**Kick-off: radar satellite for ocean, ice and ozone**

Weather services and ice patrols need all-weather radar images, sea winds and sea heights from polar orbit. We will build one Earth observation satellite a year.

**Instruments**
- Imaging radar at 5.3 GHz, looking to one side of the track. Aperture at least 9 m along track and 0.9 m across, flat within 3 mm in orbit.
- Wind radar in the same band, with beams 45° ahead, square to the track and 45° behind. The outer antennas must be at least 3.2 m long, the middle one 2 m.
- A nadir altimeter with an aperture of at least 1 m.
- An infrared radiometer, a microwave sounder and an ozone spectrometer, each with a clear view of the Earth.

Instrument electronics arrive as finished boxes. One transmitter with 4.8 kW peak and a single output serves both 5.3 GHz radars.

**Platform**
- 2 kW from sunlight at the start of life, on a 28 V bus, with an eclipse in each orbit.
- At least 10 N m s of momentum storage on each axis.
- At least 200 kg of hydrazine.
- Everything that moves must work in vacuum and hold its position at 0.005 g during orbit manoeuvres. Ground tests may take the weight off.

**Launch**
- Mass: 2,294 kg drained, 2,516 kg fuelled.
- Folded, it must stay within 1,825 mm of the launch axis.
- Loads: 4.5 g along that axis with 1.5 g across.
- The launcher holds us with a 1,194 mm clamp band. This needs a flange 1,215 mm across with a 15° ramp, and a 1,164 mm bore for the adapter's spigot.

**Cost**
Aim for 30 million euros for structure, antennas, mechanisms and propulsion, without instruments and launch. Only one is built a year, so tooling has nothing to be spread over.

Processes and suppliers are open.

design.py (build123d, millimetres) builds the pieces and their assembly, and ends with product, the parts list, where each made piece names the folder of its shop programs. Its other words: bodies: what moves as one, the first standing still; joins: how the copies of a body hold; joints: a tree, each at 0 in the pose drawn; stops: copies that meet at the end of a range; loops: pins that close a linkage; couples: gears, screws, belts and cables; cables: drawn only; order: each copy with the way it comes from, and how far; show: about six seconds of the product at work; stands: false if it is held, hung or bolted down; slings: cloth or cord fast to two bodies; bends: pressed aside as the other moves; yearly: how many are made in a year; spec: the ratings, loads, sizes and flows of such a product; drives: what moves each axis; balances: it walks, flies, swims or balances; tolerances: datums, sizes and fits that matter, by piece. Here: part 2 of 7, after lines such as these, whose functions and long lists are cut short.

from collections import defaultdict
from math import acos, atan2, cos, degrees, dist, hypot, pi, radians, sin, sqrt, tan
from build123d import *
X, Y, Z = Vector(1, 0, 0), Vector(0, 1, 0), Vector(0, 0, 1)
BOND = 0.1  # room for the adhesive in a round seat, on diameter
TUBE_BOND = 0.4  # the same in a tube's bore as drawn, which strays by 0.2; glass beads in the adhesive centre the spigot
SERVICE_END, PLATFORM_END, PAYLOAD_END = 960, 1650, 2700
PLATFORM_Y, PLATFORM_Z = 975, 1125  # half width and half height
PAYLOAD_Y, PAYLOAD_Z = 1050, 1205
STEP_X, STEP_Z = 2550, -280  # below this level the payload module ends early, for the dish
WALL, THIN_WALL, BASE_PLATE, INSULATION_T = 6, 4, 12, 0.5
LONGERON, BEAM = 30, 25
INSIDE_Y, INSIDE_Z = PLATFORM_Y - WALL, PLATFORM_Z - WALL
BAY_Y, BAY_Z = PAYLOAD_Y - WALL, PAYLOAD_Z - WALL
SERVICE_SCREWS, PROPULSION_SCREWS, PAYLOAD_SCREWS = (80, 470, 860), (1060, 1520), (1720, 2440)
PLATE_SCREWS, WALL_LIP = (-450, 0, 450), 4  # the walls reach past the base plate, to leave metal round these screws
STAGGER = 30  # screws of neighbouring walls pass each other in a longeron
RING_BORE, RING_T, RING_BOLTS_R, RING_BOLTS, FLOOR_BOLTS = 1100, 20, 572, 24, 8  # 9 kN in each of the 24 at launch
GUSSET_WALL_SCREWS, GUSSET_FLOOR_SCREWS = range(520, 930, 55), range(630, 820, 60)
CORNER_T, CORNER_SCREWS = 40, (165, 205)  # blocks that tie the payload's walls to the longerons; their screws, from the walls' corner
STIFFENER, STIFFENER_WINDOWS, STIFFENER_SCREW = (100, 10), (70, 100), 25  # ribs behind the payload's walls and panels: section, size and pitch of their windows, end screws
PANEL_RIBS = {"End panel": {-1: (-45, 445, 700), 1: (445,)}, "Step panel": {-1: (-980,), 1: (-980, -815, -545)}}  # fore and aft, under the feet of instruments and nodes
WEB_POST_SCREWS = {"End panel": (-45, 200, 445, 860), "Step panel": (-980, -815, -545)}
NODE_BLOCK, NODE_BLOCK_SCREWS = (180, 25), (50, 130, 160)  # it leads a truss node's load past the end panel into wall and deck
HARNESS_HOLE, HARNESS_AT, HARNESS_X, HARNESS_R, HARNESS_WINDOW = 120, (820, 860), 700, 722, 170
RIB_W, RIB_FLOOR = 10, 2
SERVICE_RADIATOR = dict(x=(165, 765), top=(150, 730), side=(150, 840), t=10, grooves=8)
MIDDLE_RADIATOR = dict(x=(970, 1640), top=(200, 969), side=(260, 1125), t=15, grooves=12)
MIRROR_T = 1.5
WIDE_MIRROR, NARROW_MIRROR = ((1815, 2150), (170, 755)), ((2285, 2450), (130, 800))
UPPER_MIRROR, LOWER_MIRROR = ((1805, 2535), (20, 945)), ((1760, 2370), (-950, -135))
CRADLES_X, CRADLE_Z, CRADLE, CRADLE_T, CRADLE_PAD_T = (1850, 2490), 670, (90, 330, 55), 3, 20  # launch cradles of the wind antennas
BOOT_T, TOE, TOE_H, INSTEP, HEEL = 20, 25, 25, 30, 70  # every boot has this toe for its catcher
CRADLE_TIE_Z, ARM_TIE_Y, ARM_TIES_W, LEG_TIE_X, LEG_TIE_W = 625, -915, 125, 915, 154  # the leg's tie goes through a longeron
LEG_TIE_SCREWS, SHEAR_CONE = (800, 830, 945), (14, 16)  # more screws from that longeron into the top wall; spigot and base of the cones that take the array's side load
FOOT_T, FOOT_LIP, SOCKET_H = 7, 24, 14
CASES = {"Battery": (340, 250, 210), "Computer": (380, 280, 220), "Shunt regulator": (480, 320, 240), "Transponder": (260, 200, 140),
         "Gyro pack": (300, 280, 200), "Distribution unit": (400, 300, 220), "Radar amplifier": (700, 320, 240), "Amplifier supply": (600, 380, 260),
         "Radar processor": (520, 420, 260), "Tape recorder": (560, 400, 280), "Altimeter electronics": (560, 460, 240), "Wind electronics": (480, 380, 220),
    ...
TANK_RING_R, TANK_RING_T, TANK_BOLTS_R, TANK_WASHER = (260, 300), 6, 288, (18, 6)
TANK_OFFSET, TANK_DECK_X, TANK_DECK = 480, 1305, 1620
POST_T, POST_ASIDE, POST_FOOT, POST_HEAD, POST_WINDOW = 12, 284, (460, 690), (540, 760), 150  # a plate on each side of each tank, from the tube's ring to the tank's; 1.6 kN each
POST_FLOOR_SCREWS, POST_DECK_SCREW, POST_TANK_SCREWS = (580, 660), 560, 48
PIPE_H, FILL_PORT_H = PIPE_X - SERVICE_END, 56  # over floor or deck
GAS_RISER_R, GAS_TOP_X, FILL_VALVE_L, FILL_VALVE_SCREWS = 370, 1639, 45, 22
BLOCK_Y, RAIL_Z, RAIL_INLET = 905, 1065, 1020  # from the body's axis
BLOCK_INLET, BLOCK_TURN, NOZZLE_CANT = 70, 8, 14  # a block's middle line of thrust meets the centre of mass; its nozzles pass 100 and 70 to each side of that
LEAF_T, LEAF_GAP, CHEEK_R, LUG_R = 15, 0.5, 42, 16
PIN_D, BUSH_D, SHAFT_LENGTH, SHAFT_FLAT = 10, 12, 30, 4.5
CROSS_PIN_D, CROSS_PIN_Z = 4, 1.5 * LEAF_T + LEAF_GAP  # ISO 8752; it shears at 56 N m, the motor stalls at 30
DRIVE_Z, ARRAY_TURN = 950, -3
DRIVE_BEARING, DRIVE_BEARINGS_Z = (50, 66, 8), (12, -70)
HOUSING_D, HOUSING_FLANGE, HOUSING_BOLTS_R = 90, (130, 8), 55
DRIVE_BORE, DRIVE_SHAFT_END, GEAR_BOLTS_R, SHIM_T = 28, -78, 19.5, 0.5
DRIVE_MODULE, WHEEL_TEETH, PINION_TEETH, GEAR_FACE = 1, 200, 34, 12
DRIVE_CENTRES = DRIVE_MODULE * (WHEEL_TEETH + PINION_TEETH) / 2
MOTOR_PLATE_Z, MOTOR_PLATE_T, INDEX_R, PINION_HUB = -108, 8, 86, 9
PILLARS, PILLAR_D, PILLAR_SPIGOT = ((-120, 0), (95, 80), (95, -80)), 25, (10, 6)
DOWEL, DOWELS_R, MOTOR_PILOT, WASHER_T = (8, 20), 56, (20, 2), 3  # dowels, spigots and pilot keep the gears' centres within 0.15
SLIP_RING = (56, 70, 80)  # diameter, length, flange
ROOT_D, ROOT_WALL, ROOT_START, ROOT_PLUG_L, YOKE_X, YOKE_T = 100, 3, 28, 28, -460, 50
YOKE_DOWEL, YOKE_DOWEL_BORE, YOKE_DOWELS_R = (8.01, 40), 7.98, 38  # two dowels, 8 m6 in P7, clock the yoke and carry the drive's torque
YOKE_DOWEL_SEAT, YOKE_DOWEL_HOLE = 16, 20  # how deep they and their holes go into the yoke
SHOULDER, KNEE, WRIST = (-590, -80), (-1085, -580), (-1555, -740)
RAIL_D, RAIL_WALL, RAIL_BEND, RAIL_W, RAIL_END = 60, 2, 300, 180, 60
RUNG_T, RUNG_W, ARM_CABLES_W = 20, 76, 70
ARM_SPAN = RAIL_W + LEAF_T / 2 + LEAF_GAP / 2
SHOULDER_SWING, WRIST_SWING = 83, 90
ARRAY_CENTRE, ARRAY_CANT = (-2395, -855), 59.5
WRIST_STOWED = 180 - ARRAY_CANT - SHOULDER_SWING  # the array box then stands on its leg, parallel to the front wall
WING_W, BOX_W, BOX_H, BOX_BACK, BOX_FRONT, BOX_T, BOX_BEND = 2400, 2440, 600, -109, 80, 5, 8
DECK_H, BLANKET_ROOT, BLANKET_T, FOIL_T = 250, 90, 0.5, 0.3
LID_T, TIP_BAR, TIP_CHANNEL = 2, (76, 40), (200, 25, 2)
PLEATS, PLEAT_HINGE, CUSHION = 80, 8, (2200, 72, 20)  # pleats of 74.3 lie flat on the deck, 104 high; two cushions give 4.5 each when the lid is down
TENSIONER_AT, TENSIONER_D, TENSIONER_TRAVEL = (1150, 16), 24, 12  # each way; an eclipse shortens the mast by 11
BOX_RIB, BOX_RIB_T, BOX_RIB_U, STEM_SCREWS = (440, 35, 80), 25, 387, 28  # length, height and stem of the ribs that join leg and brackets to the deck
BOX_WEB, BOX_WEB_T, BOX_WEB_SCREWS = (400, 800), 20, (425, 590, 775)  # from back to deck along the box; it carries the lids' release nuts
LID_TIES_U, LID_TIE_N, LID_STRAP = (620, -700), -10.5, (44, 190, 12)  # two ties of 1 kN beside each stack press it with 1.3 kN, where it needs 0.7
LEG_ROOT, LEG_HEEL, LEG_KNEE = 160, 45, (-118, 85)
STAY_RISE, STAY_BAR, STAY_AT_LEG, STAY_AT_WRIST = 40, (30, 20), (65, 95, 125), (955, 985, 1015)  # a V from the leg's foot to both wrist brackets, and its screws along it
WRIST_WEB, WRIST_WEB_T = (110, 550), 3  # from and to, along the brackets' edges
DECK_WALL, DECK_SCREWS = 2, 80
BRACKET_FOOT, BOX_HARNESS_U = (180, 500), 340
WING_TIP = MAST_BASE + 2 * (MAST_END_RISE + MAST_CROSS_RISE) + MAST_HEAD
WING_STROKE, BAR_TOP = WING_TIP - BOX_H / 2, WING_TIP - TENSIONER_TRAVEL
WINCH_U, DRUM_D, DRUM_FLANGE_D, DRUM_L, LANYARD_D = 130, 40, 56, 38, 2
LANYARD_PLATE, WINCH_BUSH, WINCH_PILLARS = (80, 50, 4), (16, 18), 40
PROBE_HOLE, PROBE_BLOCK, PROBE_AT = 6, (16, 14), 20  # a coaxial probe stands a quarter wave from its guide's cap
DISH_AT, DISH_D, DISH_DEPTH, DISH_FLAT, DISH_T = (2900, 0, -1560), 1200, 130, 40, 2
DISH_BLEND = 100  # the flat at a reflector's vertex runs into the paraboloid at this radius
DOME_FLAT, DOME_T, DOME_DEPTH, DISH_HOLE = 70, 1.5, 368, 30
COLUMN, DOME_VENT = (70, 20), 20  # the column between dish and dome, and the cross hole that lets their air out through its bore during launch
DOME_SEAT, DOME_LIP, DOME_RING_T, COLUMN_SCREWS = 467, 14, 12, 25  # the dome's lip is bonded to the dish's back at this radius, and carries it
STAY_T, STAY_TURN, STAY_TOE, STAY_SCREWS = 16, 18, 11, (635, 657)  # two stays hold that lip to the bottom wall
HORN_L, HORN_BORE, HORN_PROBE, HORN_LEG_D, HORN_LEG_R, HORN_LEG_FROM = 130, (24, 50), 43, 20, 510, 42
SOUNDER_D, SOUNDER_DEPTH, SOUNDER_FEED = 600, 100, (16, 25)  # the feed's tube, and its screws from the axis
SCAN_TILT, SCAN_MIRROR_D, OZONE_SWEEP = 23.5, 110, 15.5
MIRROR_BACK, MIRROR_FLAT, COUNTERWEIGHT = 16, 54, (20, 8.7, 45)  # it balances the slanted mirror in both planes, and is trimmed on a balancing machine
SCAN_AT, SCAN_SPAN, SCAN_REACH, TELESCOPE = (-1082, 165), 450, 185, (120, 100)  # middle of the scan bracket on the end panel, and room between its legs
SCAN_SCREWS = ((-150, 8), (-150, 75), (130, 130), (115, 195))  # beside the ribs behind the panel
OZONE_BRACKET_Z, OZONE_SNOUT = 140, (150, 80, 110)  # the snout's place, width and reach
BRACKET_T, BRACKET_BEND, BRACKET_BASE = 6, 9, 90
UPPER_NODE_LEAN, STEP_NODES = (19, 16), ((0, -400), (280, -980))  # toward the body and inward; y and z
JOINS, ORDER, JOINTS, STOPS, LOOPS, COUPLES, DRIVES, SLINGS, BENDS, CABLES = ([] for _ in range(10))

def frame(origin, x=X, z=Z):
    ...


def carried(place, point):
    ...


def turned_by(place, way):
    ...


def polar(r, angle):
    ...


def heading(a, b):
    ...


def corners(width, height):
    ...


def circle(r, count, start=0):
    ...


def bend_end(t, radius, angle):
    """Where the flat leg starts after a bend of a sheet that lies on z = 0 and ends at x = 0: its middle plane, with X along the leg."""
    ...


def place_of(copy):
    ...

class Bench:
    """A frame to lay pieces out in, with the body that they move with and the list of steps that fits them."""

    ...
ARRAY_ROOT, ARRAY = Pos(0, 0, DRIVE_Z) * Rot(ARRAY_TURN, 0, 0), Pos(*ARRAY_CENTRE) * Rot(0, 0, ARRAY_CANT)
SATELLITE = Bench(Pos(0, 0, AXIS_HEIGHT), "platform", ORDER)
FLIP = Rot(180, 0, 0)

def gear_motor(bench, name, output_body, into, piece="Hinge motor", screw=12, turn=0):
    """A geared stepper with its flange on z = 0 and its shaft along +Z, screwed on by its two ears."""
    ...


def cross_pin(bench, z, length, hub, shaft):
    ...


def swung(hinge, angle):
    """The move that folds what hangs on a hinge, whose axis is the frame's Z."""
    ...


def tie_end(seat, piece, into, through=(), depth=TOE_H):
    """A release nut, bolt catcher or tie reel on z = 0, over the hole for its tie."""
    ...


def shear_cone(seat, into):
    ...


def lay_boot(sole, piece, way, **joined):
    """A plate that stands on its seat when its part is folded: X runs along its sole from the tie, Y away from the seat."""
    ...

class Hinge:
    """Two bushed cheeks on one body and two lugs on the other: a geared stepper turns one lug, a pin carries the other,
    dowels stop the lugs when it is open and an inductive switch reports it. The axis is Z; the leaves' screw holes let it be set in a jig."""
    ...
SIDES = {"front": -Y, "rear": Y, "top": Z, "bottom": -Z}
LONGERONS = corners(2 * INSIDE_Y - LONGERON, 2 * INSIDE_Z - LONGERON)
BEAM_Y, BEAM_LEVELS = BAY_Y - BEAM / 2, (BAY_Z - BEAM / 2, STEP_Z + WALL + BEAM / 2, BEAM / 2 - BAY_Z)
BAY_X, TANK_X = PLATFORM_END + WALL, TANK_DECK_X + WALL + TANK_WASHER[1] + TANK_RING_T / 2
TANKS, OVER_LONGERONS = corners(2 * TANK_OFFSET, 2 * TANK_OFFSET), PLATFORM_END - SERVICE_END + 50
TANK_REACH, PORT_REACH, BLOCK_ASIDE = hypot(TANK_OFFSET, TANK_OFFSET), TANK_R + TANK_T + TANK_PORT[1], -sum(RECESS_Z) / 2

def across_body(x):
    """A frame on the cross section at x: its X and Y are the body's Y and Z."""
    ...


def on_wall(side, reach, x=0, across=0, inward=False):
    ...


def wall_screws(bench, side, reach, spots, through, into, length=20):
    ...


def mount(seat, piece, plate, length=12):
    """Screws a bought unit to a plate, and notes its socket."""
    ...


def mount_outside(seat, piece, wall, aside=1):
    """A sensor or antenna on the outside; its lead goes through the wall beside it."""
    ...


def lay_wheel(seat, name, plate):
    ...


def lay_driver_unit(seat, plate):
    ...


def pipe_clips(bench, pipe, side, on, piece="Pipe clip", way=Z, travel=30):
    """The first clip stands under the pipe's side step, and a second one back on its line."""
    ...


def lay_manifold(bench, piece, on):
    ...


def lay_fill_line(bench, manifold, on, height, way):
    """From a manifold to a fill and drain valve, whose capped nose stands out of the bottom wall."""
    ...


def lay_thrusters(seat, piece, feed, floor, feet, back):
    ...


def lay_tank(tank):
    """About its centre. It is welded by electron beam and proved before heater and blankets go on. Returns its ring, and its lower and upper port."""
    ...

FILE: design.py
def lay_propulsion(body, ring, gussets):
    """Four tanks blow down from 22 bar. Hydrazine is loaded and drained at the lower manifold, and helium at the upper one; all pipes have orbital welds."""
    top, deck_top = body.at(across_body(SERVICE_END)), body.at(across_body(TANK_DECK_X + WALL))
    floor = top.put("Service floor", Pos(0, 0, -WALL), travel=OVER_LONGERONS)
    top.screws(8, 25, circle(RING_BOLTS_R, FLOOR_BOLTS, 180 / FLOOR_BOLTS), [floor], ring)
    for side, gusset in gussets.items():
        top.screws(6, 20, [(r * SIDES[side].Y, r * SIDES[side].Z) for r in GUSSET_FLOOR_SCREWS], [floor], gusset)
    manifold = lay_manifold(top, "Valve manifold", floor)
    top.plug(manifold, (0, 0, 78))
    for way in (1, -1):
        line = top.at(Rot(0, 0, 90 - 90 * way))
        seat = line.at(Pos(BLOCK_Y, -way * BLOCK_ASIDE) * Rot(0, 0, -way * BLOCK_TURN))
        feed = line.put("Block pipe", frame((0, 0, PIPE_H), X, Z * way), Z, OVER_LONGERONS, weld=manifold, glue=pipe_clips(line, "Block pipe", way, floor))
        lay_thrusters(seat, "Thruster block", feed, floor, 170, 60)
    for way in (1, -1):
        line = top.at(Rot(0, 0, 90 * way))
        feed = line.put("Rail pipe", Pos(0, 0, PIPE_H), Z, OVER_LONGERONS, weld=manifold, glue=pipe_clips(line, "Rail pipe", -1, floor))
        lay_thrusters(line.at(Pos(RAIL_Z, 0)), "Thruster rail", feed, floor, 45, 35)
    valves = [lay_fill_line(top, manifold, floor, FILL_PORT_H, 1)]
    turns, posts = [heading((0, 0), spot) for spot in TANKS], {}
    for turn in turns:
        for aside in (-POST_ASIDE, POST_ASIDE):
            line = top.at(Rot(0, 0, turn) * Pos(0, aside))
            posts[turn, aside] = line.put("Tank post", frame((0, POST_T / 2, 0), X, -Y), Z, OVER_LONGERONS)
            line.at(FLIP).screws(6, 20, [(r, 0) for r in POST_FLOOR_SCREWS], [floor], posts[turn, aside], z=WALL)
    deck = deck_top.put("Tank deck", Pos(0, 0, -WALL), travel=400)
    for (turn, aside), post in posts.items():
        deck_top.at(Rot(0, 0, turn)).screws(6, 20, [(POST_DECK_SCREW, aside)], [deck], post)
    gas = lay_manifold(deck_top, "Gas manifold", deck)
    deck_top.plug(gas, (0, 0, 64))
    for turn in turns:
        line, over = top.at(Rot(0, 0, turn)), deck_top.at(Rot(0, 0, turn))
        seat, lift = over.at(Pos(TANK_REACH, 0)), TANK_WASHER[1]
        bolts = {posts[turn, aside]: [(way * POST_TANK_SCREWS, aside) for way in (-1, 1)] for aside in (-POST_ASIDE, POST_ASIDE)} | {deck: circle(TANK_BOLTS_R, 2)}
        tank = seat.aside(Pos(0, 0, lift + TANK_RING_T / 2))
        girth, (outlet, inlet) = lay_tank(tank)
        tank.step([seat.add("Tank washer", Pos(spot), glue=girth) for spots in bolts.values() for spot in spots], -Z, PORT_REACH + 20)
        seat.fit(tank, girth, Z, PORT_REACH + 50)
        for into, spots in bolts.items():
            seat.screws(6, 20 if into == deck else 30, spots, [girth] if into == deck else [girth, deck], into, z=lift + TANK_RING_T)
        clips = pipe_clips(line, "Tank pipe", 1, floor, way=X, travel=300)
        pipe = line.add("Tank pipe", Pos(0, 0, PIPE_H), weld=[manifold, outlet], glue=clips)  # both pipes are faced to length against the bolted tank
        line.weave([pipe], X * 15, Z * 6, X * 650)
        over.put("Gas pipe", Pos(0, 0, PIPE_H), travel=60, weld=[gas, inlet], glue=pipe_clips(over, "Gas pipe", -1, deck))
    return valves + [lay_fill_line(deck_top, gas, deck, PIPE_H, -1)]


def radiator(bench, piece, wall, along, across):
    bench.bare(wall, along[1] - along[0], across[1] - across[0])
    return bench.put(piece, travel=30, glue=wall)


def ribbed_radiators(bench, piece, side, reach, sizes, wall):
    across = sizes["top" if side == "top" else "side"]
    return {way: radiator(bench.at(on_wall(side, reach, sum(sizes["x"]) / 2, way * sum(across) / 2)), piece, wall, sizes["x"], across) for way in (-1, 1)}


def lay_platform_walls(body, plate, longerons, gussets, valves):
    tie_end(body.at(on_wall("front", INSIDE_Y - LONGERON, LEG_TIE_X, DRIVE_Z + LEG_TIE_W, True)), "Release nut", longerons[False, True], depth=LONGERON)
    for side in ("top", "bottom", "front", "rear"):
        upright = side in ("front", "rear")
        inner, span = (INSIDE_Y, INSIDE_Z) if upright else (INSIDE_Z, INSIDE_Y)
        posts = {way: longerons[(side == "rear", way > 0) if upright else (way > 0, side == "top")] for way in (-1, 1)}
        kind, shift = ("side", 0) if upright else ("top", STAGGER)
        built = body.aside()
        wall = built.put(f"Service {side} wall", on_wall(side, inner))
        built.insulate(wall)
        seat = lambda x, across, out=0: built.at(on_wall(side, inner + WALL * out, x, across, not out))
        if side == "top":
            mount(seat(600, 520), "Distribution unit", wall)
            mount(seat(600, -520), "Pyro unit", wall)
            mount_outside(seat(85, -660, 1), "Sun sensor", wall)
            mount_outside(seat(120, 60, 1), "Small sun sensor", wall, -1)
        if side == "bottom":
            mount(seat(600, -420), "Gyro pack", wall)
            lay_wheel(seat(560, 420), "wheel z", wall)
            mount_outside(seat(250, 760, 1), "Command antenna", wall)  # it faces the Earth, and the whip covers the other half of the sky
        if side == "front":
            mount(seat(520, 520), "Computer", wall)
            lay_wheel(seat(560, -480), "wheel y", wall)
            shear_cone(seat(LEG_TIE_X, DRIVE_Z + LEG_TIE_W, 1), wall)
            seat(LEG_TIE_X + (TOE - LEG_HEEL) / 2, DRIVE_Z + LEG_TIE_W, 1).bare(wall, TOE + LEG_HEEL, BOOT_T)
        if side == "rear":
            mount(seat(520, 560), "Shunt regulator", wall)
            mount(seat(560, -750), "Transponder", wall)
            lay_driver_unit(seat(560, -350), wall)
        if side != "bottom":
            ribbed_radiators(built, f"Service {kind} radiator", side, inner + WALL, SERVICE_RADIATOR, wall)
        body.fit(built, f"service {side}", SIDES[side], 350)
        for way, post in posts.items():
            along = [x + shift for x in SERVICE_SCREWS] + list(LEG_TIE_SCREWS if (side, way) == ("top", -1) else ())
            wall_screws(body, side, inner + WALL, [(x, way * (span - LONGERON / 2)) for x in along], [wall], post, 16)
        wall_screws(body, side, inner + WALL, [(BASE_PLATE / 2, across) for across in PLATE_SCREWS], [wall], plate, 16)
        wall_screws(body, side, inner + WALL, [(x, 0) for x in GUSSET_WALL_SCREWS], [wall], gussets[side])

        wall = body.put(f"Propulsion {side} wall", on_wall(side, inner), travel=200)
        body.insulate(wall)
        if side == "bottom":
            skins, face = {-1: [], 1: []}, inner + WALL
            mount(body.at(on_wall(side, face, 1500, -820)), "Laser reflector", wall)
            for valve in valves:
                port = Bench(place_of(valve) * Pos(0, 0, WALL), body.body, body.steps)
                port.hole(wall, Location(), 22, WALL)
                port.screws(5, 12, [(way * FILL_VALVE_SCREWS, 0) for way in (-1, 1)], [wall], valve)
        else:
            skins = {way: [copy] for way, copy in ribbed_radiators(body, f"Propulsion {kind} radiator", side, inner + WALL, MIDDLE_RADIATOR, wall).items()}
            face = inner + WALL + RIB_FLOOR
        if side == "top":
            mount_outside(body.at(on_wall(side, inner + WALL, 1210, 150)), "Whip antenna", wall, -1)
        for way, post in posts.items():
            wall_screws(body, side, face, [(x + shift, way * (span - LONGERON / 2)) for x in PROPULSION_SCREWS], [*skins[way], wall], post)


CRADLE_PADS, CRADLE_SEAT = {}, PAYLOAD_Y + MIRROR_T + CRADLE_T + CRADLE_PAD_T
PAYLOAD_UNITS = {"front": [("Radar amplifier", 2170, 840), ("Amplifier supply", 2170, 165), ("Radar processor", 2100, -680)],
                 "rear": [("Tape recorder", 2170, 700), ("Tape recorder", 2170, 140), ("Altimeter electronics", 2100, -640)],
                 "top": [("Wind electronics", 2150, 420), ("Waveguide switch", 2150, -420)], "bottom": [("Data transmitter", 2100, -400), ("Payload power unit", 2100, 380)]}
WALL_RIBS = {"Wall rib": (BAY_X, PAYLOAD_END), "Short wall rib": (BAY_X, STEP_X), "Amplifier rib": (BAY_X + CORNER_T, PAYLOAD_END)}  # where each starts, and the panel that it ends at
WEB_POSTS = {"Web post": (PAYLOAD_END, STEP_Z + WALL + BEAM, BAY_Z - BEAM), "Short web post": (STEP_X, BEAM - BAY_Z, STEP_Z)}


def lay_wall_ribs(built, side, inner, wall):
    """A rib runs along each edge of each unit, beside its feet, from the shield to the panel at the far end; the highest one stands on a corner block."""
    ribs = []
    for unit, _, middle in PAYLOAD_UNITS[side]:
        for across in (middle + way * (CASES[unit][1] + STIFFENER[1] + 2) / 2 for way in (-1, 1)):
            foot = on_wall(side, inner, 0, across, True)
            piece = "Short wall rib" if foot.position.Z < STEP_Z else "Amplifier rib" if across > BAY_Z - 240 else "Wall rib"
            start, end = WALL_RIBS[piece]
            rib = built.at(foot).put(piece, frame((start, STIFFENER[1] / 2, 0), X, -Y), Z, glue=wall)
            ribs.append((rib, start, end, tuple(carried(foot, Z * STIFFENER_SCREW))[1:]))
    return ribs


def lay_node_blocks(body, walls, deck):
    blocks, (_, t) = {}, NODE_BLOCK
    for i, side, wing in ((-1, "front", "fore"), (1, "rear", "aft")):
        for j, z, node in ((1, BAY_Z, "Corner"), (-1, STEP_Z + WALL, "Side")):
            block = body.put("Node block", frame((PAYLOAD_END - WALL - t, i * BAY_Y, z), Y * -i if i == j else Z * -j, X), travel=60)
            blocks[f"{node} {wing} node"] = (block, range(0, 360, 90))
            spots = lambda edge, way: [(PAYLOAD_END - WALL - t / 2, edge - way * back) for back in NODE_BLOCK_SCREWS]
            wall_screws(body, side, PAYLOAD_Y, spots(z, j), [walls[side]], block)
            wall_screws(body, "top" if j > 0 else "bottom", j * z + WALL, spots(i * BAY_Y, i), [walls["top"] if j > 0 else deck], block)
    return blocks


def lay_payload(body, longerons):
    built = body.aside()
    shield = built.put("Shield", across_body(PLATFORM_END))
    beams = {}
    for row, z in enumerate(BEAM_LEVELS):
        for column in (-1, 0, 1):
            beams[row, column] = built.put("Short beam" if row == 2 else "Beam", across_body(BAY_X) * Pos(column * BEAM_Y, z), travel=50)
            built.at(across_body(PLATFORM_END) * FLIP).screws(6, 16, [(column * BEAM_Y, -z)], [shield], beams[row, column])
    deck = built.put("Payload deck", Pos(0, 0, STEP_Z), -Z, 100, glue=[beams[1, column] for column in (-1, 0, 1)])
    for column in (-1, 0, 1):
        built.at(Pos(0, 0, STEP_Z) * FLIP).screws(6, 16, [(x + 2 * STAGGER, -column * BEAM_Y) for x in PAYLOAD_SCREWS], [deck], beams[1, column])
    posts = []
    for piece, rows, post in (("Upper web", (0, 1), "Web post"), ("Lower web", (2,), "Short web post")):
        web = built.put(piece, on_wall("front", BEAM / 2), travel=100, glue=[deck, *(beams[row, 0] for row in rows)])
        for row in rows:
            wall_screws(built, "front", BEAM / 2 + THIN_WALL, [(x, BEAM_LEVELS[row]) for x in PAYLOAD_SCREWS], [web], beams[row, 0], 16)
        end, low, _ = WEB_POSTS[post]
        posts.append(built.put(post, Pos(end - WALL - BEAM / 2, 0, low), Y, 100, glue=web))
    body.fit(built, "payload frame", X, 100)
    blocks = {}
    for y, z in LONGERONS:
        i, j = (1 if v > 0 else -1 for v in (y, z))
        blocks[i, j] = body.put("Corner block", frame((BAY_X + CORNER_T * (i != j), y, z), Y * i, X * i * j), X, 60)
        body.at(across_body(BAY_X + CORNER_T)).screws(12, 70, [(y, z)], [blocks[i, j], shield], longerons[y > 0, z > 0])
    body.grommet(shield, across_body(BAY_X) * Pos(*HARNESS_AT), HARNESS_HOLE, WALL)

    walls, ribs = {}, []
    for side, units in PAYLOAD_UNITS.items():
        upright = side in ("front", "rear")
        inner = BAY_Y if upright else BAY_Z
        built = body.aside()
        wall = walls[side] = built.put(f"Payload {side} wall", on_wall(side, inner))
        outside = lambda x, across, lift=0: built.at(on_wall(side, inner + WALL + lift, x, across))
        mirror = lambda piece, sizes, way=1: radiator(outside(sum(sizes[0]) / 2, way * sum(sizes[1]) / 2).at(Rot(0, 0, 180 * (side == "rear"))), piece, wall, *sizes)
        built.insulate(wall)
        ribs += lay_wall_ribs(built, side, inner, wall)
        for piece, x, across in units:
            mount(built.at(on_wall(side, inner, x, across, True)), piece, wall)
        if upright:
            upper = mirror("Upper mirror", UPPER_MIRROR)
            for x in CRADLES_X:
                seat = outside(x, CRADLE_Z, MIRROR_T).at(Rot(0, 0, 180 * (side == "rear")))
                cradle = seat.put("Cradle", travel=60)
                seat.screws(5, 10, [(0, way * (CRADLE[1] / 2 - 30)) for way in (-1, 1)], [cradle, upper], wall, z=CRADLE_T)
                pad = CRADLE_PADS[side, x] = seat.put("Cradle pad", Pos(0, 0, CRADLE_T), travel=60, glue=cradle)
                tie_end(built.at(on_wall(side, inner, x, CRADLE_TIE_Z, True) * Rot(0, 0, 90)), "Release nut", wall, [upper, cradle, pad], CRADLE_SEAT - inner)
        if side == "front":
            mirror("Lower mirror", LOWER_MIRROR)
        if side == "rear":
            lay_ozone_spectrometer(outside(2100, -690), wall)
        if side == "top":
            for way in (-1, 1):
                mirror("Wide mirror", WIDE_MIRROR, way)
                mirror("Narrow mirror", NARROW_MIRROR, way)
            mount_outside(outside(2600, 30), "Top sun sensor", wall)
            mount_outside(outside(2585, -560), "Sun sensor", wall)
        if side == "bottom":
            mount_outside(outside(1830, -900), "Earth sensor", wall, -1)
            mount_outside(outside(1900, 800), "Data antenna", wall)
            mount_outside(outside(1760, -520), "Ranging unit", wall, -1)
        body.fit(built, f"payload {side}", SIDES[side], 350)
        for row, column in [(row, -1 if side == "front" else 1) for row in range(3)] if upright else [(0 if side == "top" else 2, column) for column in (-1, 0, 1)]:
            xs = PAYLOAD_SCREWS if upright else (PAYLOAD_SCREWS[0] + STAGGER, PAYLOAD_SCREWS[1] + 2 * STAGGER)
            wall_screws(body, side, inner + WALL, [(x, BEAM_LEVELS[row] if upright else column * BEAM_Y) for x in xs], [wall], beams[row, column], 16)
        for way in (-1, 1):
            block, span = (blocks[round(SIDES[side].Y), way], BAY_Z) if upright else (blocks[way, round(SIDES[side].Z)], BAY_Y)
            wall_screws(body, side, inner + WALL, [(BAY_X + CORNER_T / 2, way * (span - back)) for back in CORNER_SCREWS], [wall], block)

    for rib, start, _, (y, z) in ribs:
        if start == BAY_X:
            body.at(across_body(PLATFORM_END) * FLIP).screws(5, 20, [(y, -z)], [shield], rib)
        else:
            JOINS.append([rib, blocks[-1, 1], "glue"])
    panels, backing = {}, {"Top node": (posts[0], (90, 270)), "Centre node": (posts[0], (90, 270)), "Step node": (posts[1], (90,))}  # what lies behind each node, and which of its screws reach that
    for piece, x, rows, post in (("Step panel", STEP_X, (2,), posts[1]), ("End panel", PAYLOAD_END, (0, 1), posts[0])):
        built, face = body.aside(), body.at(across_body(x))
        panel = panels[x] = built.put(piece, across_body(x - WALL), glue=deck)
        built.insulate(panel)
        behind = {(way, z): built.put("Tripod rib" if z == STEP_NODES[1][1] else "Panel rib", frame((x - WALL, way * BAY_Y, z + way * STIFFENER[1] / 2), Y * -way, Z * -way), -X, glue=panel) for way, levels in PANEL_RIBS[piece].items() for z in levels}
        body.fit(built, piece.lower(), X, 200)
        for (row, column), beam in beams.items():
            if row in rows and (row, column) != (1, 0):
                face.screws(6, 16, [(column * BEAM_Y, BEAM_LEVELS[row])], [panel], beam)
        face.screws(6, 20, [(0, z) for z in WEB_POST_SCREWS[piece]], [panel], post)
        for (way, z), rib in behind.items():
            side = "front" if way < 0 else "rear"
            body.at(on_wall(side, PAYLOAD_Y, x - WALL - STIFFENER_SCREW, z)).screws(5, 20, [(0, 0)], [walls[side]], rib)
        if x == STEP_X:
            backing |= {f"Step {wing} node": (behind[way, STEP_NODES[1][1]], (0, 180)) for way, wing in WINGS.items()} | lay_node_blocks(body, walls, deck)
    scanner = lay_instruments(body, panels[PAYLOAD_END], panels[STEP_X])
    for rib, _, end, spot in ribs:
        over = [scanner] if dist(spot, SCAN_AT) < SCAN_SPAN / 2 else []  # two of these screws also tie the scanner to the ribs
        body.at(across_body(end)).screws(5, 25 if over else 20, [spot], [*over, panels[end]], rib, z=BRACKET_T * len(over))
    return panels[PAYLOAD_END], panels[STEP_X], walls["bottom"], backing


# Instruments

BRACKETS = {"Ozone bracket": (90, 55, 100), "Sounder bracket": (90, 130, 190)}  # bend, its work along the leg, leg


def lay_bracket(seat, piece, into):
    """An angle bracket on a unit; returns it, and a bench on the outer face of its leg, where it is fitted out before it goes on."""
    fitted = seat.aside()
    bracket = fitted.put(piece)
    seat.fit(fitted, piece, Z, 60)
    seat.screws(5, 12, [(-BRACKET_BASE / 2, way * 28) for way in (-1, 1)], [bracket], into, z=BRACKET_T)
    angle, reach, _ = BRACKETS[piece]
    return bracket, fitted.at(bend_end(BRACKET_T, BRACKET_BEND, angle) * Pos(reach, 0, -BRACKET_T / 2) * FLIP)

def lay_mirror(face, name, bracket, motor, mirror, turn=0):
    behind = face.at(Pos(0, 0, -BRACKET_T))
    face.hole(bracket, Pos(0, 0, 0), 14, BRACKET_T)
    unit = gear_motor(behind, name, name, bracket, motor, 10, turn)
    turning = face.at(Pos(0, 0, 6) * Rot(0, 0, turn), name)
    rotor = turning.aside()
    disc = rotor.put(mirror)
    if mirror == "Scan mirror":
        rim = rotor.at(frame((0, -MIRROR_FLAT, MIRROR_BACK), X, -Y))
        rim.screws(4, 16, [(-5, 6), (5, 6)], [rim.put("Counterweight", frame((-COUNTERWEIGHT[0] / 2, 0, 0), Y, X), Z, 30)], disc, z=COUNTERWEIGHT[1])
    turning.fit(rotor, name, Z, 200)
    turning.put("Set screw M5x8", frame((-SHAFT_FLAT - 8, 0, 8), Z, -X), travel=20)
    return unit


def lay_ozone_spectrometer(seat, wall):
    unit = mount_outside(seat, "Ozone spectrometer", wall)
    bracket, face = lay_bracket(seat.at(frame((0, CASES["Ozone spectrometer"][1] / 2, OZONE_BRACKET_Z), Z, Y)), "Ozone bracket", unit)
    motor = lay_mirror(face, "ozone mirror", bracket, "Ozone motor", "Ozone mirror", -45)  # it turns the light from below into the snout
    face.joint("ozone mirror", "platform", "ozone mirror", (-OZONE_SWEEP, OZONE_SWEEP))
    DRIVES.append({"joint": "ozone mirror", "by": motor, "rated": 5, "peak": 11, "speed": 21})  # the limits of its gearbox


def lay_scanner(seat, end_panel):
    """The mirror faces the telescope along an axis that leans toward the flight path, so its cone of sight runs from straight down to 47 degrees ahead."""
    head = seat.aside()
    bracket = head.put("Scan bracket")
    face, foot = (head.at(frame((way * SCAN_SPAN / 2, 0, BRACKET_T + BRACKET_BEND + SCAN_REACH), -Z, X * -way)) for way in (-1, 1))
    baffle = face.put("Scan baffle", Pos(0, 0, 1), travel=40, glue=bracket)
    face.hole(baffle, frame((-SCAN_MIRROR_D / 2 - 15, 0, 14), Z, -X), 6, 15)  # for the key of the mirror's set screw
    motor = lay_mirror(face, "radiometer mirror", bracket, "Scan motor", "Scan mirror")
    telescope = foot.put("Telescope", travel=40)
    foot.at(FLIP).screws(5, 16, [(0, 28), (0, -28)], [bracket], telescope, z=BRACKET_T)
    foot.plug(telescope, (TELESCOPE[0] / 2 + SOCKET_H, 0, 30), X)
    seat.fit(head, "scanner", Z, 100)
    seat.screws(5, 12, SCAN_SCREWS, [bracket], end_panel, z=BRACKET_T)
    seat.at(Pos(0, 90)).bare(end_panel, SCAN_SPAN + 2 * BRACKET_T, 270)
    face.joint("radiometer mirror", "platform", "radiometer mirror")
    DRIVES.append({"joint": "radiometer mirror", "by": motor, "rated": 0.1, "peak": 0.3, "speed": 2400})
    return bracket


def lay_instruments(body, end_panel, step_panel):
    end = body.at(across_body(PAYLOAD_END))
    mount(end.at(Pos(-480, 200)), "Radiometer", end_panel)
    scanner = lay_scanner(end.at(Pos(*SCAN_AT) * Rot(0, 0, -90 - SCAN_TILT)), end_panel)
    for y in (-480, 0):
        mount(end.at(Pos(y, 700)), "Radiometer electronics", end_panel)
    seat = body.at(across_body(STEP_X) * Pos(800, -680))
    sounder = mount(seat, "Microwave sounder", step_panel)
    bracket, face = lay_bracket(seat.at(Pos(70, -150, CASES["Microwave sounder"][2]) * Rot(0, 0, -90)), "Sounder bracket", sounder)
    reflector = face.put("Sounder reflector", Pos(0, 0, DISH_T), travel=60)
    feed = face.put("Sounder feed", Pos(0, 0, DISH_T), travel=60)
    face.screws(5, 12, [(0, way * SOUNDER_FEED[1]) for way in (-1, 1)], [feed, reflector], bracket, z=DISH_T + 4)
    face.hole(bracket, Location(), SOUNDER_FEED[0] + 1, BRACKET_T)
    face.plug(feed, (0, 0, DISH_T - 25), -Z)
    for y, z in END_PORTS:
        end.grommet(end_panel, Pos(y, z), 60, WALL)
    return scanner


END_PORTS = ((-650, -190), (650, -190), (-220, 1000), (220, 1000))  # cable ways of the end panel
DISH = frame(DISH_AT, X, -Z)


def bowl_height(r, d, depth):
    """Of a paraboloid, over the flat at its vertex."""
    return (r * r - DISH_FLAT * DISH_BLEND) * depth / (d / 2) ** 2


def focus(d, depth):
    return d * d / (16 * depth) + bowl_height(0, d, depth)


HORN_AT = round(focus(DISH_D, DISH_DEPTH)) + HORN_L  # the horn's mouth is at the focus; its legs aim at this point of the axis and end short of it
HORN_LEG_FOOT = Vector(HORN_LEG_R, 0, bowl_height(HORN_LEG_R, DISH_D, DISH_DEPTH))
HORN_LEG_WAY = (HORN_LEG_FOOT - Z * HORN_AT).normalized()
HORN_LEG_L = round((HORN_LEG_FOOT - Z * HORN_AT).length) - HORN_LEG_FROM + 14


def horn_blank():
    """The feed about the point that its legs aim at, with a cone square to them."""
    middle, along, (d, depth) = HORN_LEG_WAY * (HORN_LEG_FROM + 30), HORN_LEG_WAY.cross(Y), HORN_BORE
    inner, outer = middle - along * 17, middle + along * 17
    return [(d / 2, -HORN_L), (inner.X, -HORN_L), (inner.X, inner.Z), (outer.X, outer.Z), (outer.X, outer.Z + 12), (10, 40), (0, 40), (0, depth - HORN_L), (d / 2, depth - HORN_L)]


def lay_probe(seat, name, guide, piece="Guide probe", wall=3):
    """Joins a coaxial cable, which leaves along X, to the guide under z = 0."""
    seat.hole(guide, Location(), PROBE_HOLE, wall)
    seat.put(piece, travel=30, glue=guide)
    seat.plug(name, (PROBE_BLOCK[0] / 2 + 10, 0, PROBE_BLOCK[1] / 2), X)


def dome_seat():
    """On the dish's back, where the dome's lip lies: X runs outward along it, and Z toward its front."""
    slope = degrees(atan2(8 * DOME_SEAT * DISH_DEPTH, DISH_D**2))
    return Pos(DOME_SEAT, 0, bowl_height(DOME_SEAT, DISH_D, DISH_DEPTH)) * Rot(0, -slope, 0) * Pos(0, 0, -DISH_T)


STAY_WALL = DISH_AT[2] + PAYLOAD_Z  # the bottom wall, along the dish's axis


def lay_dish(body, wall):
    """Dish and dome are one shell, which vents through its column. A tripod holds its pole, and two stays keep it from tipping."""
    dish, pole = body.aside(DISH), Pos(0, 0, -DOME_DEPTH)
    reflector = dish.put("Dish")
    column = dish.put("Dish column", pole * Pos(0, 0, DOME_RING_T), -Z, 60)
    dish.hole(column, frame((COLUMN[0] / 2, 0, -DOME_DEPTH / 2), Y, X), DOME_VENT, COLUMN[0])
    dish.screws(6, 16, circle(COLUMN_SCREWS, 2, 90), [reflector], column)
    dish.put(f"Grommet {DISH_HOLE}x{DISH_T}", travel=20, glue=reflector)
    horn = dish.put("Horn", Pos(0, 0, HORN_AT), travel=60)
    lay_probe(dish.at(frame((horn_blank()[1][0], 0, HORN_AT - HORN_L + HORN_PROBE), -Z, X)), "altimeter feed", horn, "Horn probe", 17)
    for k in range(3):
        leg = Rot(0, 0, 60 + 120 * k) * frame(Z * HORN_AT + HORN_LEG_WAY * HORN_LEG_FROM, Y, HORN_LEG_WAY)
        dish.hole(horn, leg * Pos(0, 0, 31), HORN_LEG_D + TUBE_BOND, 31)
        dish.hole(reflector, leg * Pos(0, 0, HORN_LEG_L), HORN_LEG_D + 2 * BOND, 30)
        dish.put("Horn leg", leg, travel=HORN_LEG_L + 20, glue=[horn, reflector])
    ring = dish.put("Dome ring", pole, -Z, 40)
    dome = dish.put("Dish dome", pole, -Z, 480, glue=[reflector, ring])
    dish.at(pole * FLIP).screws(6, 25, circle(COLUMN_SCREWS, 2), [dome, ring], column, z=DOME_T)
    body.fit(dish, "dish", -Z, 500)
    screw_node(body, "Dish node", ring, [dome], 20, (0, 105, 255))
    for turn in (180 - STAY_TURN, 180 + STAY_TURN):
        line = body.at(DISH * Rot(0, 0, turn))
        stay = line.put("Dish stay", frame((0, STAY_T / 2, 0), X, -Y), turned_by(dome_seat(), X), 60)
        line.at(dome_seat()).screws(6, 16, [(0, 0)], [reflector, dome], stay, z=DISH_T + 0.05)  # the head's rim bears on the hollow face
        sole = line.at(Pos(0, 0, STAY_WALL))
        sole.screws(6, 16, [(r, 0) for r in STAY_SCREWS], [stay], wall, z=STAY_TOE)
        sole.at(Pos(STAY_SCREWS[0], 0)).bare(wall, 70, STAY_T)


# Solar array: drive, arm, box and two wings

ARRAY_AXIS = frame((0, 0, DRIVE_Z), Y, -X)
ARM = SATELLITE.at(ARRAY_ROOT, "array root")
WRIST_ON_BOX = tuple(carried(ARRAY.inverse(), WRIST))[:2]
SHOULDER_PADDLE, WRIST_PADDLE = heading(SHOULDER, KNEE), heading(WRIST, KNEE) - ARRAY_CANT
YOKE_FOOT = (20, -SHOULDER[1])
LANYARD = (WINCH_U + (DRUM_D + LANYARD_D) / 2, BOX_BACK + BOX_T + 1 + DRUM_L / 2)
FOREARM = Vector(*WRIST) - Vector(*KNEE)
RUNGS = [frame(Vector(*KNEE) + FOREARM.normalized() * reach, Z, FOREARM) for reach in (80, FOREARM.length - RAIL_END - 70)]
# For launch the drive stands at 0, the arm's feet are tied to the base plate, and the box's leg to the front wall
FOLDED_ARM = swung(Pos(SHOULDER), SHOULDER_SWING)
ARM_SOLE = FOLDED_ARM.inverse() * frame((0, ARM_TIE_Y, 0), Y, Z)
LEG_SOLE = (FOLDED_ARM * swung(Pos(WRIST), WRIST_STOWED) * ARRAY).inverse() * frame((LEG_TIE_X, -PLATFORM_Y, LEG_TIE_W), X, -Z)
LEG_U = LEG_SOLE.position.X + INSTEP + LEG_ROOT  # the inner end of the leg's root
BRACKET_EDGE = (Vector(30, 0), Vector(BRACKET_FOOT[1], BOX_BACK) - Vector(*WRIST_ON_BOX))  # the outer edge of a wrist bracket, from the hinge


def screw_pillar(seat, pillar, plate, length):
    """Draws a pillar's spigot into its reamed hole."""
    seat.hole(plate, Location(), PILLAR_SPIGOT[0], length)
    seat.put("Heavy washer M6", travel=20)
    seat.screws(6, length, [(0, 0)], [], pillar, z=WASHER_T)


def lay_array_drive(bench, plate):
    fixed = bench.at(ARRAY_AXIS)
    turning, pinion_side = fixed.at(Rot(0, 0, -ARRAY_TURN), "array root"), fixed.at(Pos(DRIVE_CENTRES, 0, 0))
    fixed.hole(plate, Pos(0, 0, 0), HOUSING_D + 0.6, BASE_PLATE)
    fixed.bare(plate, HOUSING_FLANGE[0], HOUSING_FLANGE[0])
    dowels = circle(DOWELS_R, 2)
    fixed.step([fixed.add("Drive dowel", Pos(x, y, -BASE_PLATE), press=plate) for x, y in dowels], Z, 30)
    housing = fixed.put("Drive housing")
    for spot in dowels:
        for copy in (housing, plate):
            fixed.hole(copy, Pos(*spot, HOUSING_FLANGE[1]), *DOWEL)
    fixed.screws(6, 20, circle(HOUSING_BOLTS_R, 4, 45), [housing], plate, z=HOUSING_FLANGE[1])
    for z, way in zip(DRIVE_BEARINGS_Z, (Z, -Z)):
        fixed.step([fixed.add("Drive bearing outer ring", Pos(0, 0, z), press=housing), turning.add("Drive bearing inner ring", Pos(0, 0, z))], way, 30)
    shaft = turning.put("Drive shaft")
    back = DRIVE_SHAFT_END - GEAR_FACE
    shim, wheel = (fixed.at(body="array root").put(piece, Pos(0, 0, z), -Z, 40) for piece, z in (("Drive shim", DRIVE_SHAFT_END), ("Drive wheel", back)))
    fixed.at(Pos(0, 0, back) * FLIP, "array root").screws(4, 20, circle(GEAR_BOLTS_R, 4, 45), [wheel, shim], shaft)
    pillars = [fixed.put("Drive pillar", Pos(x, y, MOTOR_PLATE_Z + MOTOR_PLATE_T), -Z) for x, y in PILLARS]
    for pillar, spot in zip(pillars, PILLARS):
        screw_pillar(fixed.at(Pos(spot)), pillar, plate, 25)
    carrier = fixed.aside(Pos(0, 0, MOTOR_PLATE_Z))
    motor_plate = carrier.put("Motor plate")
    motor = gear_motor(carrier.at(Pos(DRIVE_CENTRES, 0, 0)), "array drive", "array pinion", motor_plate, "Drive motor")
    pinion_seat = carrier.at(Pos(DRIVE_CENTRES, 0, back - MOTOR_PLATE_Z), "array pinion")
    pinion = pinion_seat.put("Drive pinion", travel=30)
    cross_pin(pinion_seat, -PINION_HUB / 2, 24, pinion, motor[1])
    carrier.put("End switch", Pos(0, INDEX_R, back - MOTOR_PLATE_Z - 1), -Z, 30)
    carrier.put("Switch nut", Pos(0, INDEX_R, 0) * FLIP, travel=30)
    carrier.plug("array zero switch", (0, INDEX_R, back - MOTOR_PLATE_Z - 41), -Z)
    fixed.fit(carrier, "array motor", -Z, 60)
    under = fixed.at(Pos(0, 0, MOTOR_PLATE_Z) * FLIP)
    for pillar, (x, y) in zip(pillars, PILLARS):
        screw_pillar(under.at(Pos(x, -y)), pillar, motor_plate, 20)
    under.step([under.add("Slip ring"), under.at(body="array root").add("Slip ring rotor", glue=wheel)], Z, 50)
    under.screws(4, 12, circle(SLIP_RING[2] / 2 - 6, 3, 30), ["Slip ring-1"], motor_plate, z=4)
    under.plug("slip ring", (0, 0, SLIP_RING[1]))
    fixed.joint("array drive", "platform", "array root")
    pinion_side.joint("array pinion", "platform", "array pinion")
    COUPLES.append({"follows": "array pinion", "drive": "array drive", "ratio": -WHEEL_TEETH / PINION_TEETH, "between": [pinion, wheel]})
    DRIVES.append({"joint": "array drive", "by": motor, "rated": 26, "peak": 53, "speed": 0.6})  # 0.42 N m, 288 to 1, 44% efficient; 0.06 degrees a second in orbit


def lay_box_frame(array, inside, wrist, box):
    """Brackets, web, leg and stay are a braced frame between the wrist and the leg's tie. It is screwed through the box's back to two ribs, which carry the deck."""
    brackets = {side: wrist.cheek(array, "Wrist bracket", side, -Y) for side in (-1, 1)}
    leg = lay_boot(array.at(LEG_SOLE), "Launch leg", -Y)
    ribs = {u: array.put("Box rib", frame((u - BOX_RIB_T / 2, BOX_BACK + BOX_T, 0), -Z, X), Y, 120, glue=box) for u in (-BOX_RIB_U, BOX_RIB_U)}
    feet = [(bracket, BOX_RIB_U, (BRACKET_FOOT[0] + 35, BRACKET_FOOT[1] - 25), wrist.level(side, True)) for side, bracket in brackets.items()]
    for foot, u, others, w in feet + [(leg, -BOX_RIB_U, (LEG_U - 80, LEG_U - 25), LEG_TIE_W)]:
        inside.screws(6, 55, [(u, -w)], [ribs[u], box], foot, z=BOX_RIB[1])
        inside.screws(6, 20, [(other, -w) for other in others], [box], foot)
    slope = array.at(Pos(LEG_SOLE.position.X, LEG_SOLE.position.Y) * Rot(0, 0, STAY_RISE))
    stay = slope.put("Launch stay", frame((0, STAY_BAR[1] / 2, 0), X, -Y), Vector(*polar(-1, 90 - STAY_RISE)), 700)
    slope.screws(8, 40, [(s, 0) for s in STAY_AT_LEG], [leg], stay, z=LEG_TIE_W + BOOT_T / 2)
    for side, bracket in brackets.items():
        slope.at(frame((0, 0, 0), X, Z * side)).screws(8, 30, [(s, 0) for s in STAY_AT_WRIST], [bracket], stay, z=wrist.level(1, True) + LEAF_T / 2)
    along = (BRACKET_EDGE[1] - BRACKET_EDGE[0]).normalized()
    edge = array.at(frame(Vector(*WRIST_ON_BOX) + BRACKET_EDGE[0], along, along.cross(Z)))
    web = edge.put("Wrist web", travel=40)
    for side, bracket in brackets.items():
        edge.screws(5, 12, [(s, wrist.level(side, True)) for s in (WRIST_WEB[0] + 20, sum(WRIST_WEB) / 2, WRIST_WEB[1] - 20)], [web], bracket, z=WRIST_WEB_T)
    webs = []
    for turn in (0, 180):
        half, fitted = array.at(Rot(0, turn, 0)), array.aside(Rot(0, turn, 0))
        webs.append(fitted.put("Box web", Pos(0, 0, -BOX_WEB_T / 2)))
        for u, way in zip(LID_TIES_U, (-Z, Z)):
            tie_end(fitted.at(frame(Vector(abs(u), LID_TIE_N) + way * BOX_WEB_T / 2, X, way)), "Release nut", webs[-1], depth=BOX_WEB_T)
        half.fit(fitted, webs[-1], Y, 120)
        half.at(frame((0, BOX_BACK, 0), X, -Y)).screws(6, 16, [(u, 0) for u in BOX_WEB_SCREWS], [box], webs[-1])
    return ribs, webs


def lay_arm(base_plate):
    shoulder = Hinge("arm shoulder", ARM.place * Pos(*SHOULDER), ARM_SPAN, True, SHOULDER_PADDLE, 1)
    wrist = Hinge("arm wrist", ARM.place * ARRAY * Pos(*WRIST_ON_BOX), ARM_SPAN, True, WRIST_PADDLE, -1)
    root = ARM.aside()
    yoke = root.put("Yoke", frame((YOKE_X, YOKE_T / 2, 0), -X, -Y))
    plug_face = root.at(frame((YOKE_X, 0, 0), Z, X))
    plug = plug_face.put("Root plug", travel=40)
    dowels = circle(YOKE_DOWELS_R, 2)
    for spot in dowels:
        plug_face.hole(plug, Pos(*spot, ROOT_PLUG_L), YOKE_DOWEL_BORE, ROOT_PLUG_L)
        plug_face.hole(yoke, Pos(spot), YOKE_DOWEL_BORE, YOKE_DOWEL_HOLE)
    plug_face.step([plug_face.add("Yoke dowel", Pos(x, y, -YOKE_DOWEL_SEAT), press=[yoke, plug]) for x, y in dowels], Z, 50)
    plug_face.screws(6, 40, corners(60, 28), [plug], yoke, z=ROOT_PLUG_L)
    root.put("Root tube", frame((YOKE_X + 8, 0, 0), Z, X), travel=40, glue=[plug, "Drive shaft-1"])
    for side in (-1, 1):
        shoulder.leaf_screws(root, shoulder.cheek(root, "Shoulder cheek", side), side, True, [(YOKE_FOOT[0], YOKE_FOOT[1] + k * 14) for k in (-1, 1)], yoke)
    ARM.fit(root, "arm root", -X, 100)

    ladder = ARM.aside(body="array arm")
    rails = [ladder.add("Arm rail", Pos(0, 0, side * RAIL_W)) for side in (-1, 1)]
    ladder.step(rails, Z, 100)
    upper, lower = Vector(*SHOULDER) - Vector(*KNEE), FOREARM
    for place in RUNGS:
        rung = ladder.put("Arm rung", place, travel=(place.position - Vector(*WRIST)).length, glue=rails)
    for w in (-ARM_TIES_W, ARM_TIES_W):
        foot = lay_boot(ladder.at(Pos(0, 0, w) * ARM_SOLE), "Arm foot", turned_by(ARM_SOLE.inverse() * RUNGS[-1], -Z))
        ladder.at(RUNGS[-1]).screws(6, 35, [(w, -14), (w, 14)], [rung], foot, z=RUNG_T)
    for hinge, end, along in ((shoulder, SHOULDER, upper), (wrist, WRIST, lower)):
        hinge.lug_body = "array arm"
        for side, rail in zip((-1, 1), rails):
            hinge.lugs[side] = ladder.put("Rail end", frame((*end, side * RAIL_W), Z, along), travel=60, glue=rail)
    ARM.fit(ladder, "arm", -upper, 100)
    shoulder.close(ARM, 1, SHOULDER_SWING, after={"array drive": ARRAY_TURN})
    STOPS.append({"joint": shoulder.name, "at": SHOULDER_SWING, "between": [foot, base_plate]})

    array = ARM.aside(ARRAY, "array box")
    box = array.put("Array box", frame((0, BOX_BACK, 0), X, Y))
    inside = array.at(frame((0, BOX_BACK + BOX_T, 0), X, Y))
    ribs, webs = lay_box_frame(array, inside, wrist, box)
    inside.grommet(box, Pos(BOX_HARNESS_U, 0, 0), 40, BOX_T)
    lids = [lay_mast(array, name, turn, box) for name, turn in (("upper", 0), ("lower", 180))]
    cover, box_end = array.aside(), lambda side: frame((side * BOX_W / 2, BOX_FRONT / 2, 0), Y, X * side)
    deck = cover.put("Array deck", box_end(1) * Pos(0, 0, BOX_T - BOX_W), glue=webs)
    bulkheads = {side * BOX_RIB_U: cover.put("Deck rib", box_end(side) * Pos(0, 0, BOX_RIB_U - (BOX_W + BOX_RIB_T) / 2), travel=BOX_W / 2, glue=deck) for side in (-1, 1)}
    ends = {side: cover.put("Deck end", box_end(side) * Pos(0, 0, -BOX_T - LEAF_T), travel=40, glue=deck) for side in (-1, 1)}
    front = cover.put("Array front", frame((0, BOX_FRONT, 0), X, Y), glue=deck)
    for turn in (0, 180):
        cover.put("Cushion", Rot(0, turn, 0) * Pos(0, TIP_BAR[0] / 2, DECK_H / 2), travel=200, glue=deck)
    array.fit(cover, "array deck", Y, 150)
    for u, rib in ribs.items():
        array.at(frame((u, BOX_FRONT + LID_T, 0), X, Y)).screws(8, 100, circle(STEM_SCREWS, 2, 90), [front, deck, bulkheads[u]], rib)
    for side, end in ends.items():
        array.at(box_end(side)).screws(6, 16, [(0, DECK_SCREWS), (0, -DECK_SCREWS)], [box], end)
    for (name, turn), (bar, lid) in zip((("upper", 0), ("lower", 180)), lids):
        wing = array.at(Rot(0, turn, 0) * frame((0, 0, 0), X, -Y))
        blanket = wing.add("Blanket", glue=[deck, bar])
        poles = [wing.add("Blanket wiring", place, glue=blanket) for place in (Pos(0, 0, BLANKET_T), Pos(0, 0, BLANKET_T + FOIL_T) * Rot(0, 180, 0))]
        layers = [blanket, *poles, wing.add("Solar cells", glue=[blanket, deck, bar, *poles])]  # silver-filled epoxy joins each tab to its pad
        for layer in layers:
            wing.steps.append({"put": [layer], "in_place": "opened"})
        SLINGS.extend([layer, "array box", name + " bar"] for layer in layers)
        BENDS.extend([layer, presser] for layer in layers for presser in lid)
    ARM.fit(array, "array", lower, 100)
    wrist.close(ARM, 1, WRIST_SWING, lug_moves=False)


def lay_winch(winch, name, box):
    """The drum runs in two bushes, one in the box and one in a bridge, so the motor's shaft carries torque only."""
    winch.hole(box, Pos(0, 0, BOX_T), WINCH_BUSH[1], BOX_T)
    winch.put("Winch bush", travel=20, press=box)
    motor = gear_motor(winch, name + " winch", name + " drum", box, "Winch motor", 10)
    drum_seat = winch.at(Pos(0, 0, BOX_T + 1), name + " drum")
    cross_pin(drum_seat, CROSS_PIN_Z - BOX_T - 1, 30, drum_seat.put("Winch drum", travel=40), motor[1])
    pillars = {u: winch.put("Winch pillar", Pos(u, 0, BOX_T), travel=50) for u in (-WINCH_PILLARS, WINCH_PILLARS)}
    for u, pillar in pillars.items():
        winch.at(FLIP).screws(5, 12, [(u, 0)], [box], pillar)
    bushed = winch.aside(Pos(0, 0, BOX_T + DRUM_L + 2))
    bridge = bushed.put("Winch bridge")
    bushed.put("Winch bush", travel=20, press=bridge)
    winch.fit(bushed, bridge, Z, 30)
    for u, pillar in pillars.items():
        winch.screws(5, 12, [(u, 0)], [bridge], pillar, z=2 * BOX_T + DRUM_L + 2)
    return motor


def lay_tip_bar(mast, name, plate):
    """The blanket's bar floats under the lid on two tensioners, which take up what mast and blanket differ in length.
    Each pulls with 20 N at mid-stroke, and with only 8 N on its stop, where the mast is still too weak for more."""
    spots = [(way * TENSIONER_AT[0], TENSIONER_AT[1]) for way in (-1, 1)]
    top = mast.aside(Pos(0, 0, BAR_TOP), name + " bar")
    bar = top.put("Tip bar", frame((-WING_W / 2, TIP_BAR[0] / 2, -TIP_BAR[1] / 2), Y, X))
    top.put("Cushion", Pos(0, TIP_BAR[0] / 2, -TIP_BAR[1] - CUSHION[2]), -Z, 40, glue=bar)
    rods = []
    for spot in spots:
        top.hole(bar, Pos(spot), TENSIONER_D, TIP_BAR[1])
        case = top.add("Tensioner", Pos(spot), glue=bar)
        rods.append(top.at(body=name + " tip").add("Tensioner rod", Pos(spot)))
        top.step([case, rods[-1]], -Z, 70)
    mast.fit(top, bar, Y, 100)
    for spot, rod in zip(spots, rods):
        mast.at(body=name + " tip").screws(5, 10, [spot], [plate], rod, z=WING_TIP + LID_T)
    top.joint(name + " tensioner", name + " tip", top.body, (-TENSIONER_TRAVEL, TENSIONER_TRAVEL), "slide", holds_by="load", after={name + " wing": -900})
    STOPS.append({"joint": name + " tensioner", "at": TENSIONER_TRAVEL, "between": [bar, plate]})
    return bar
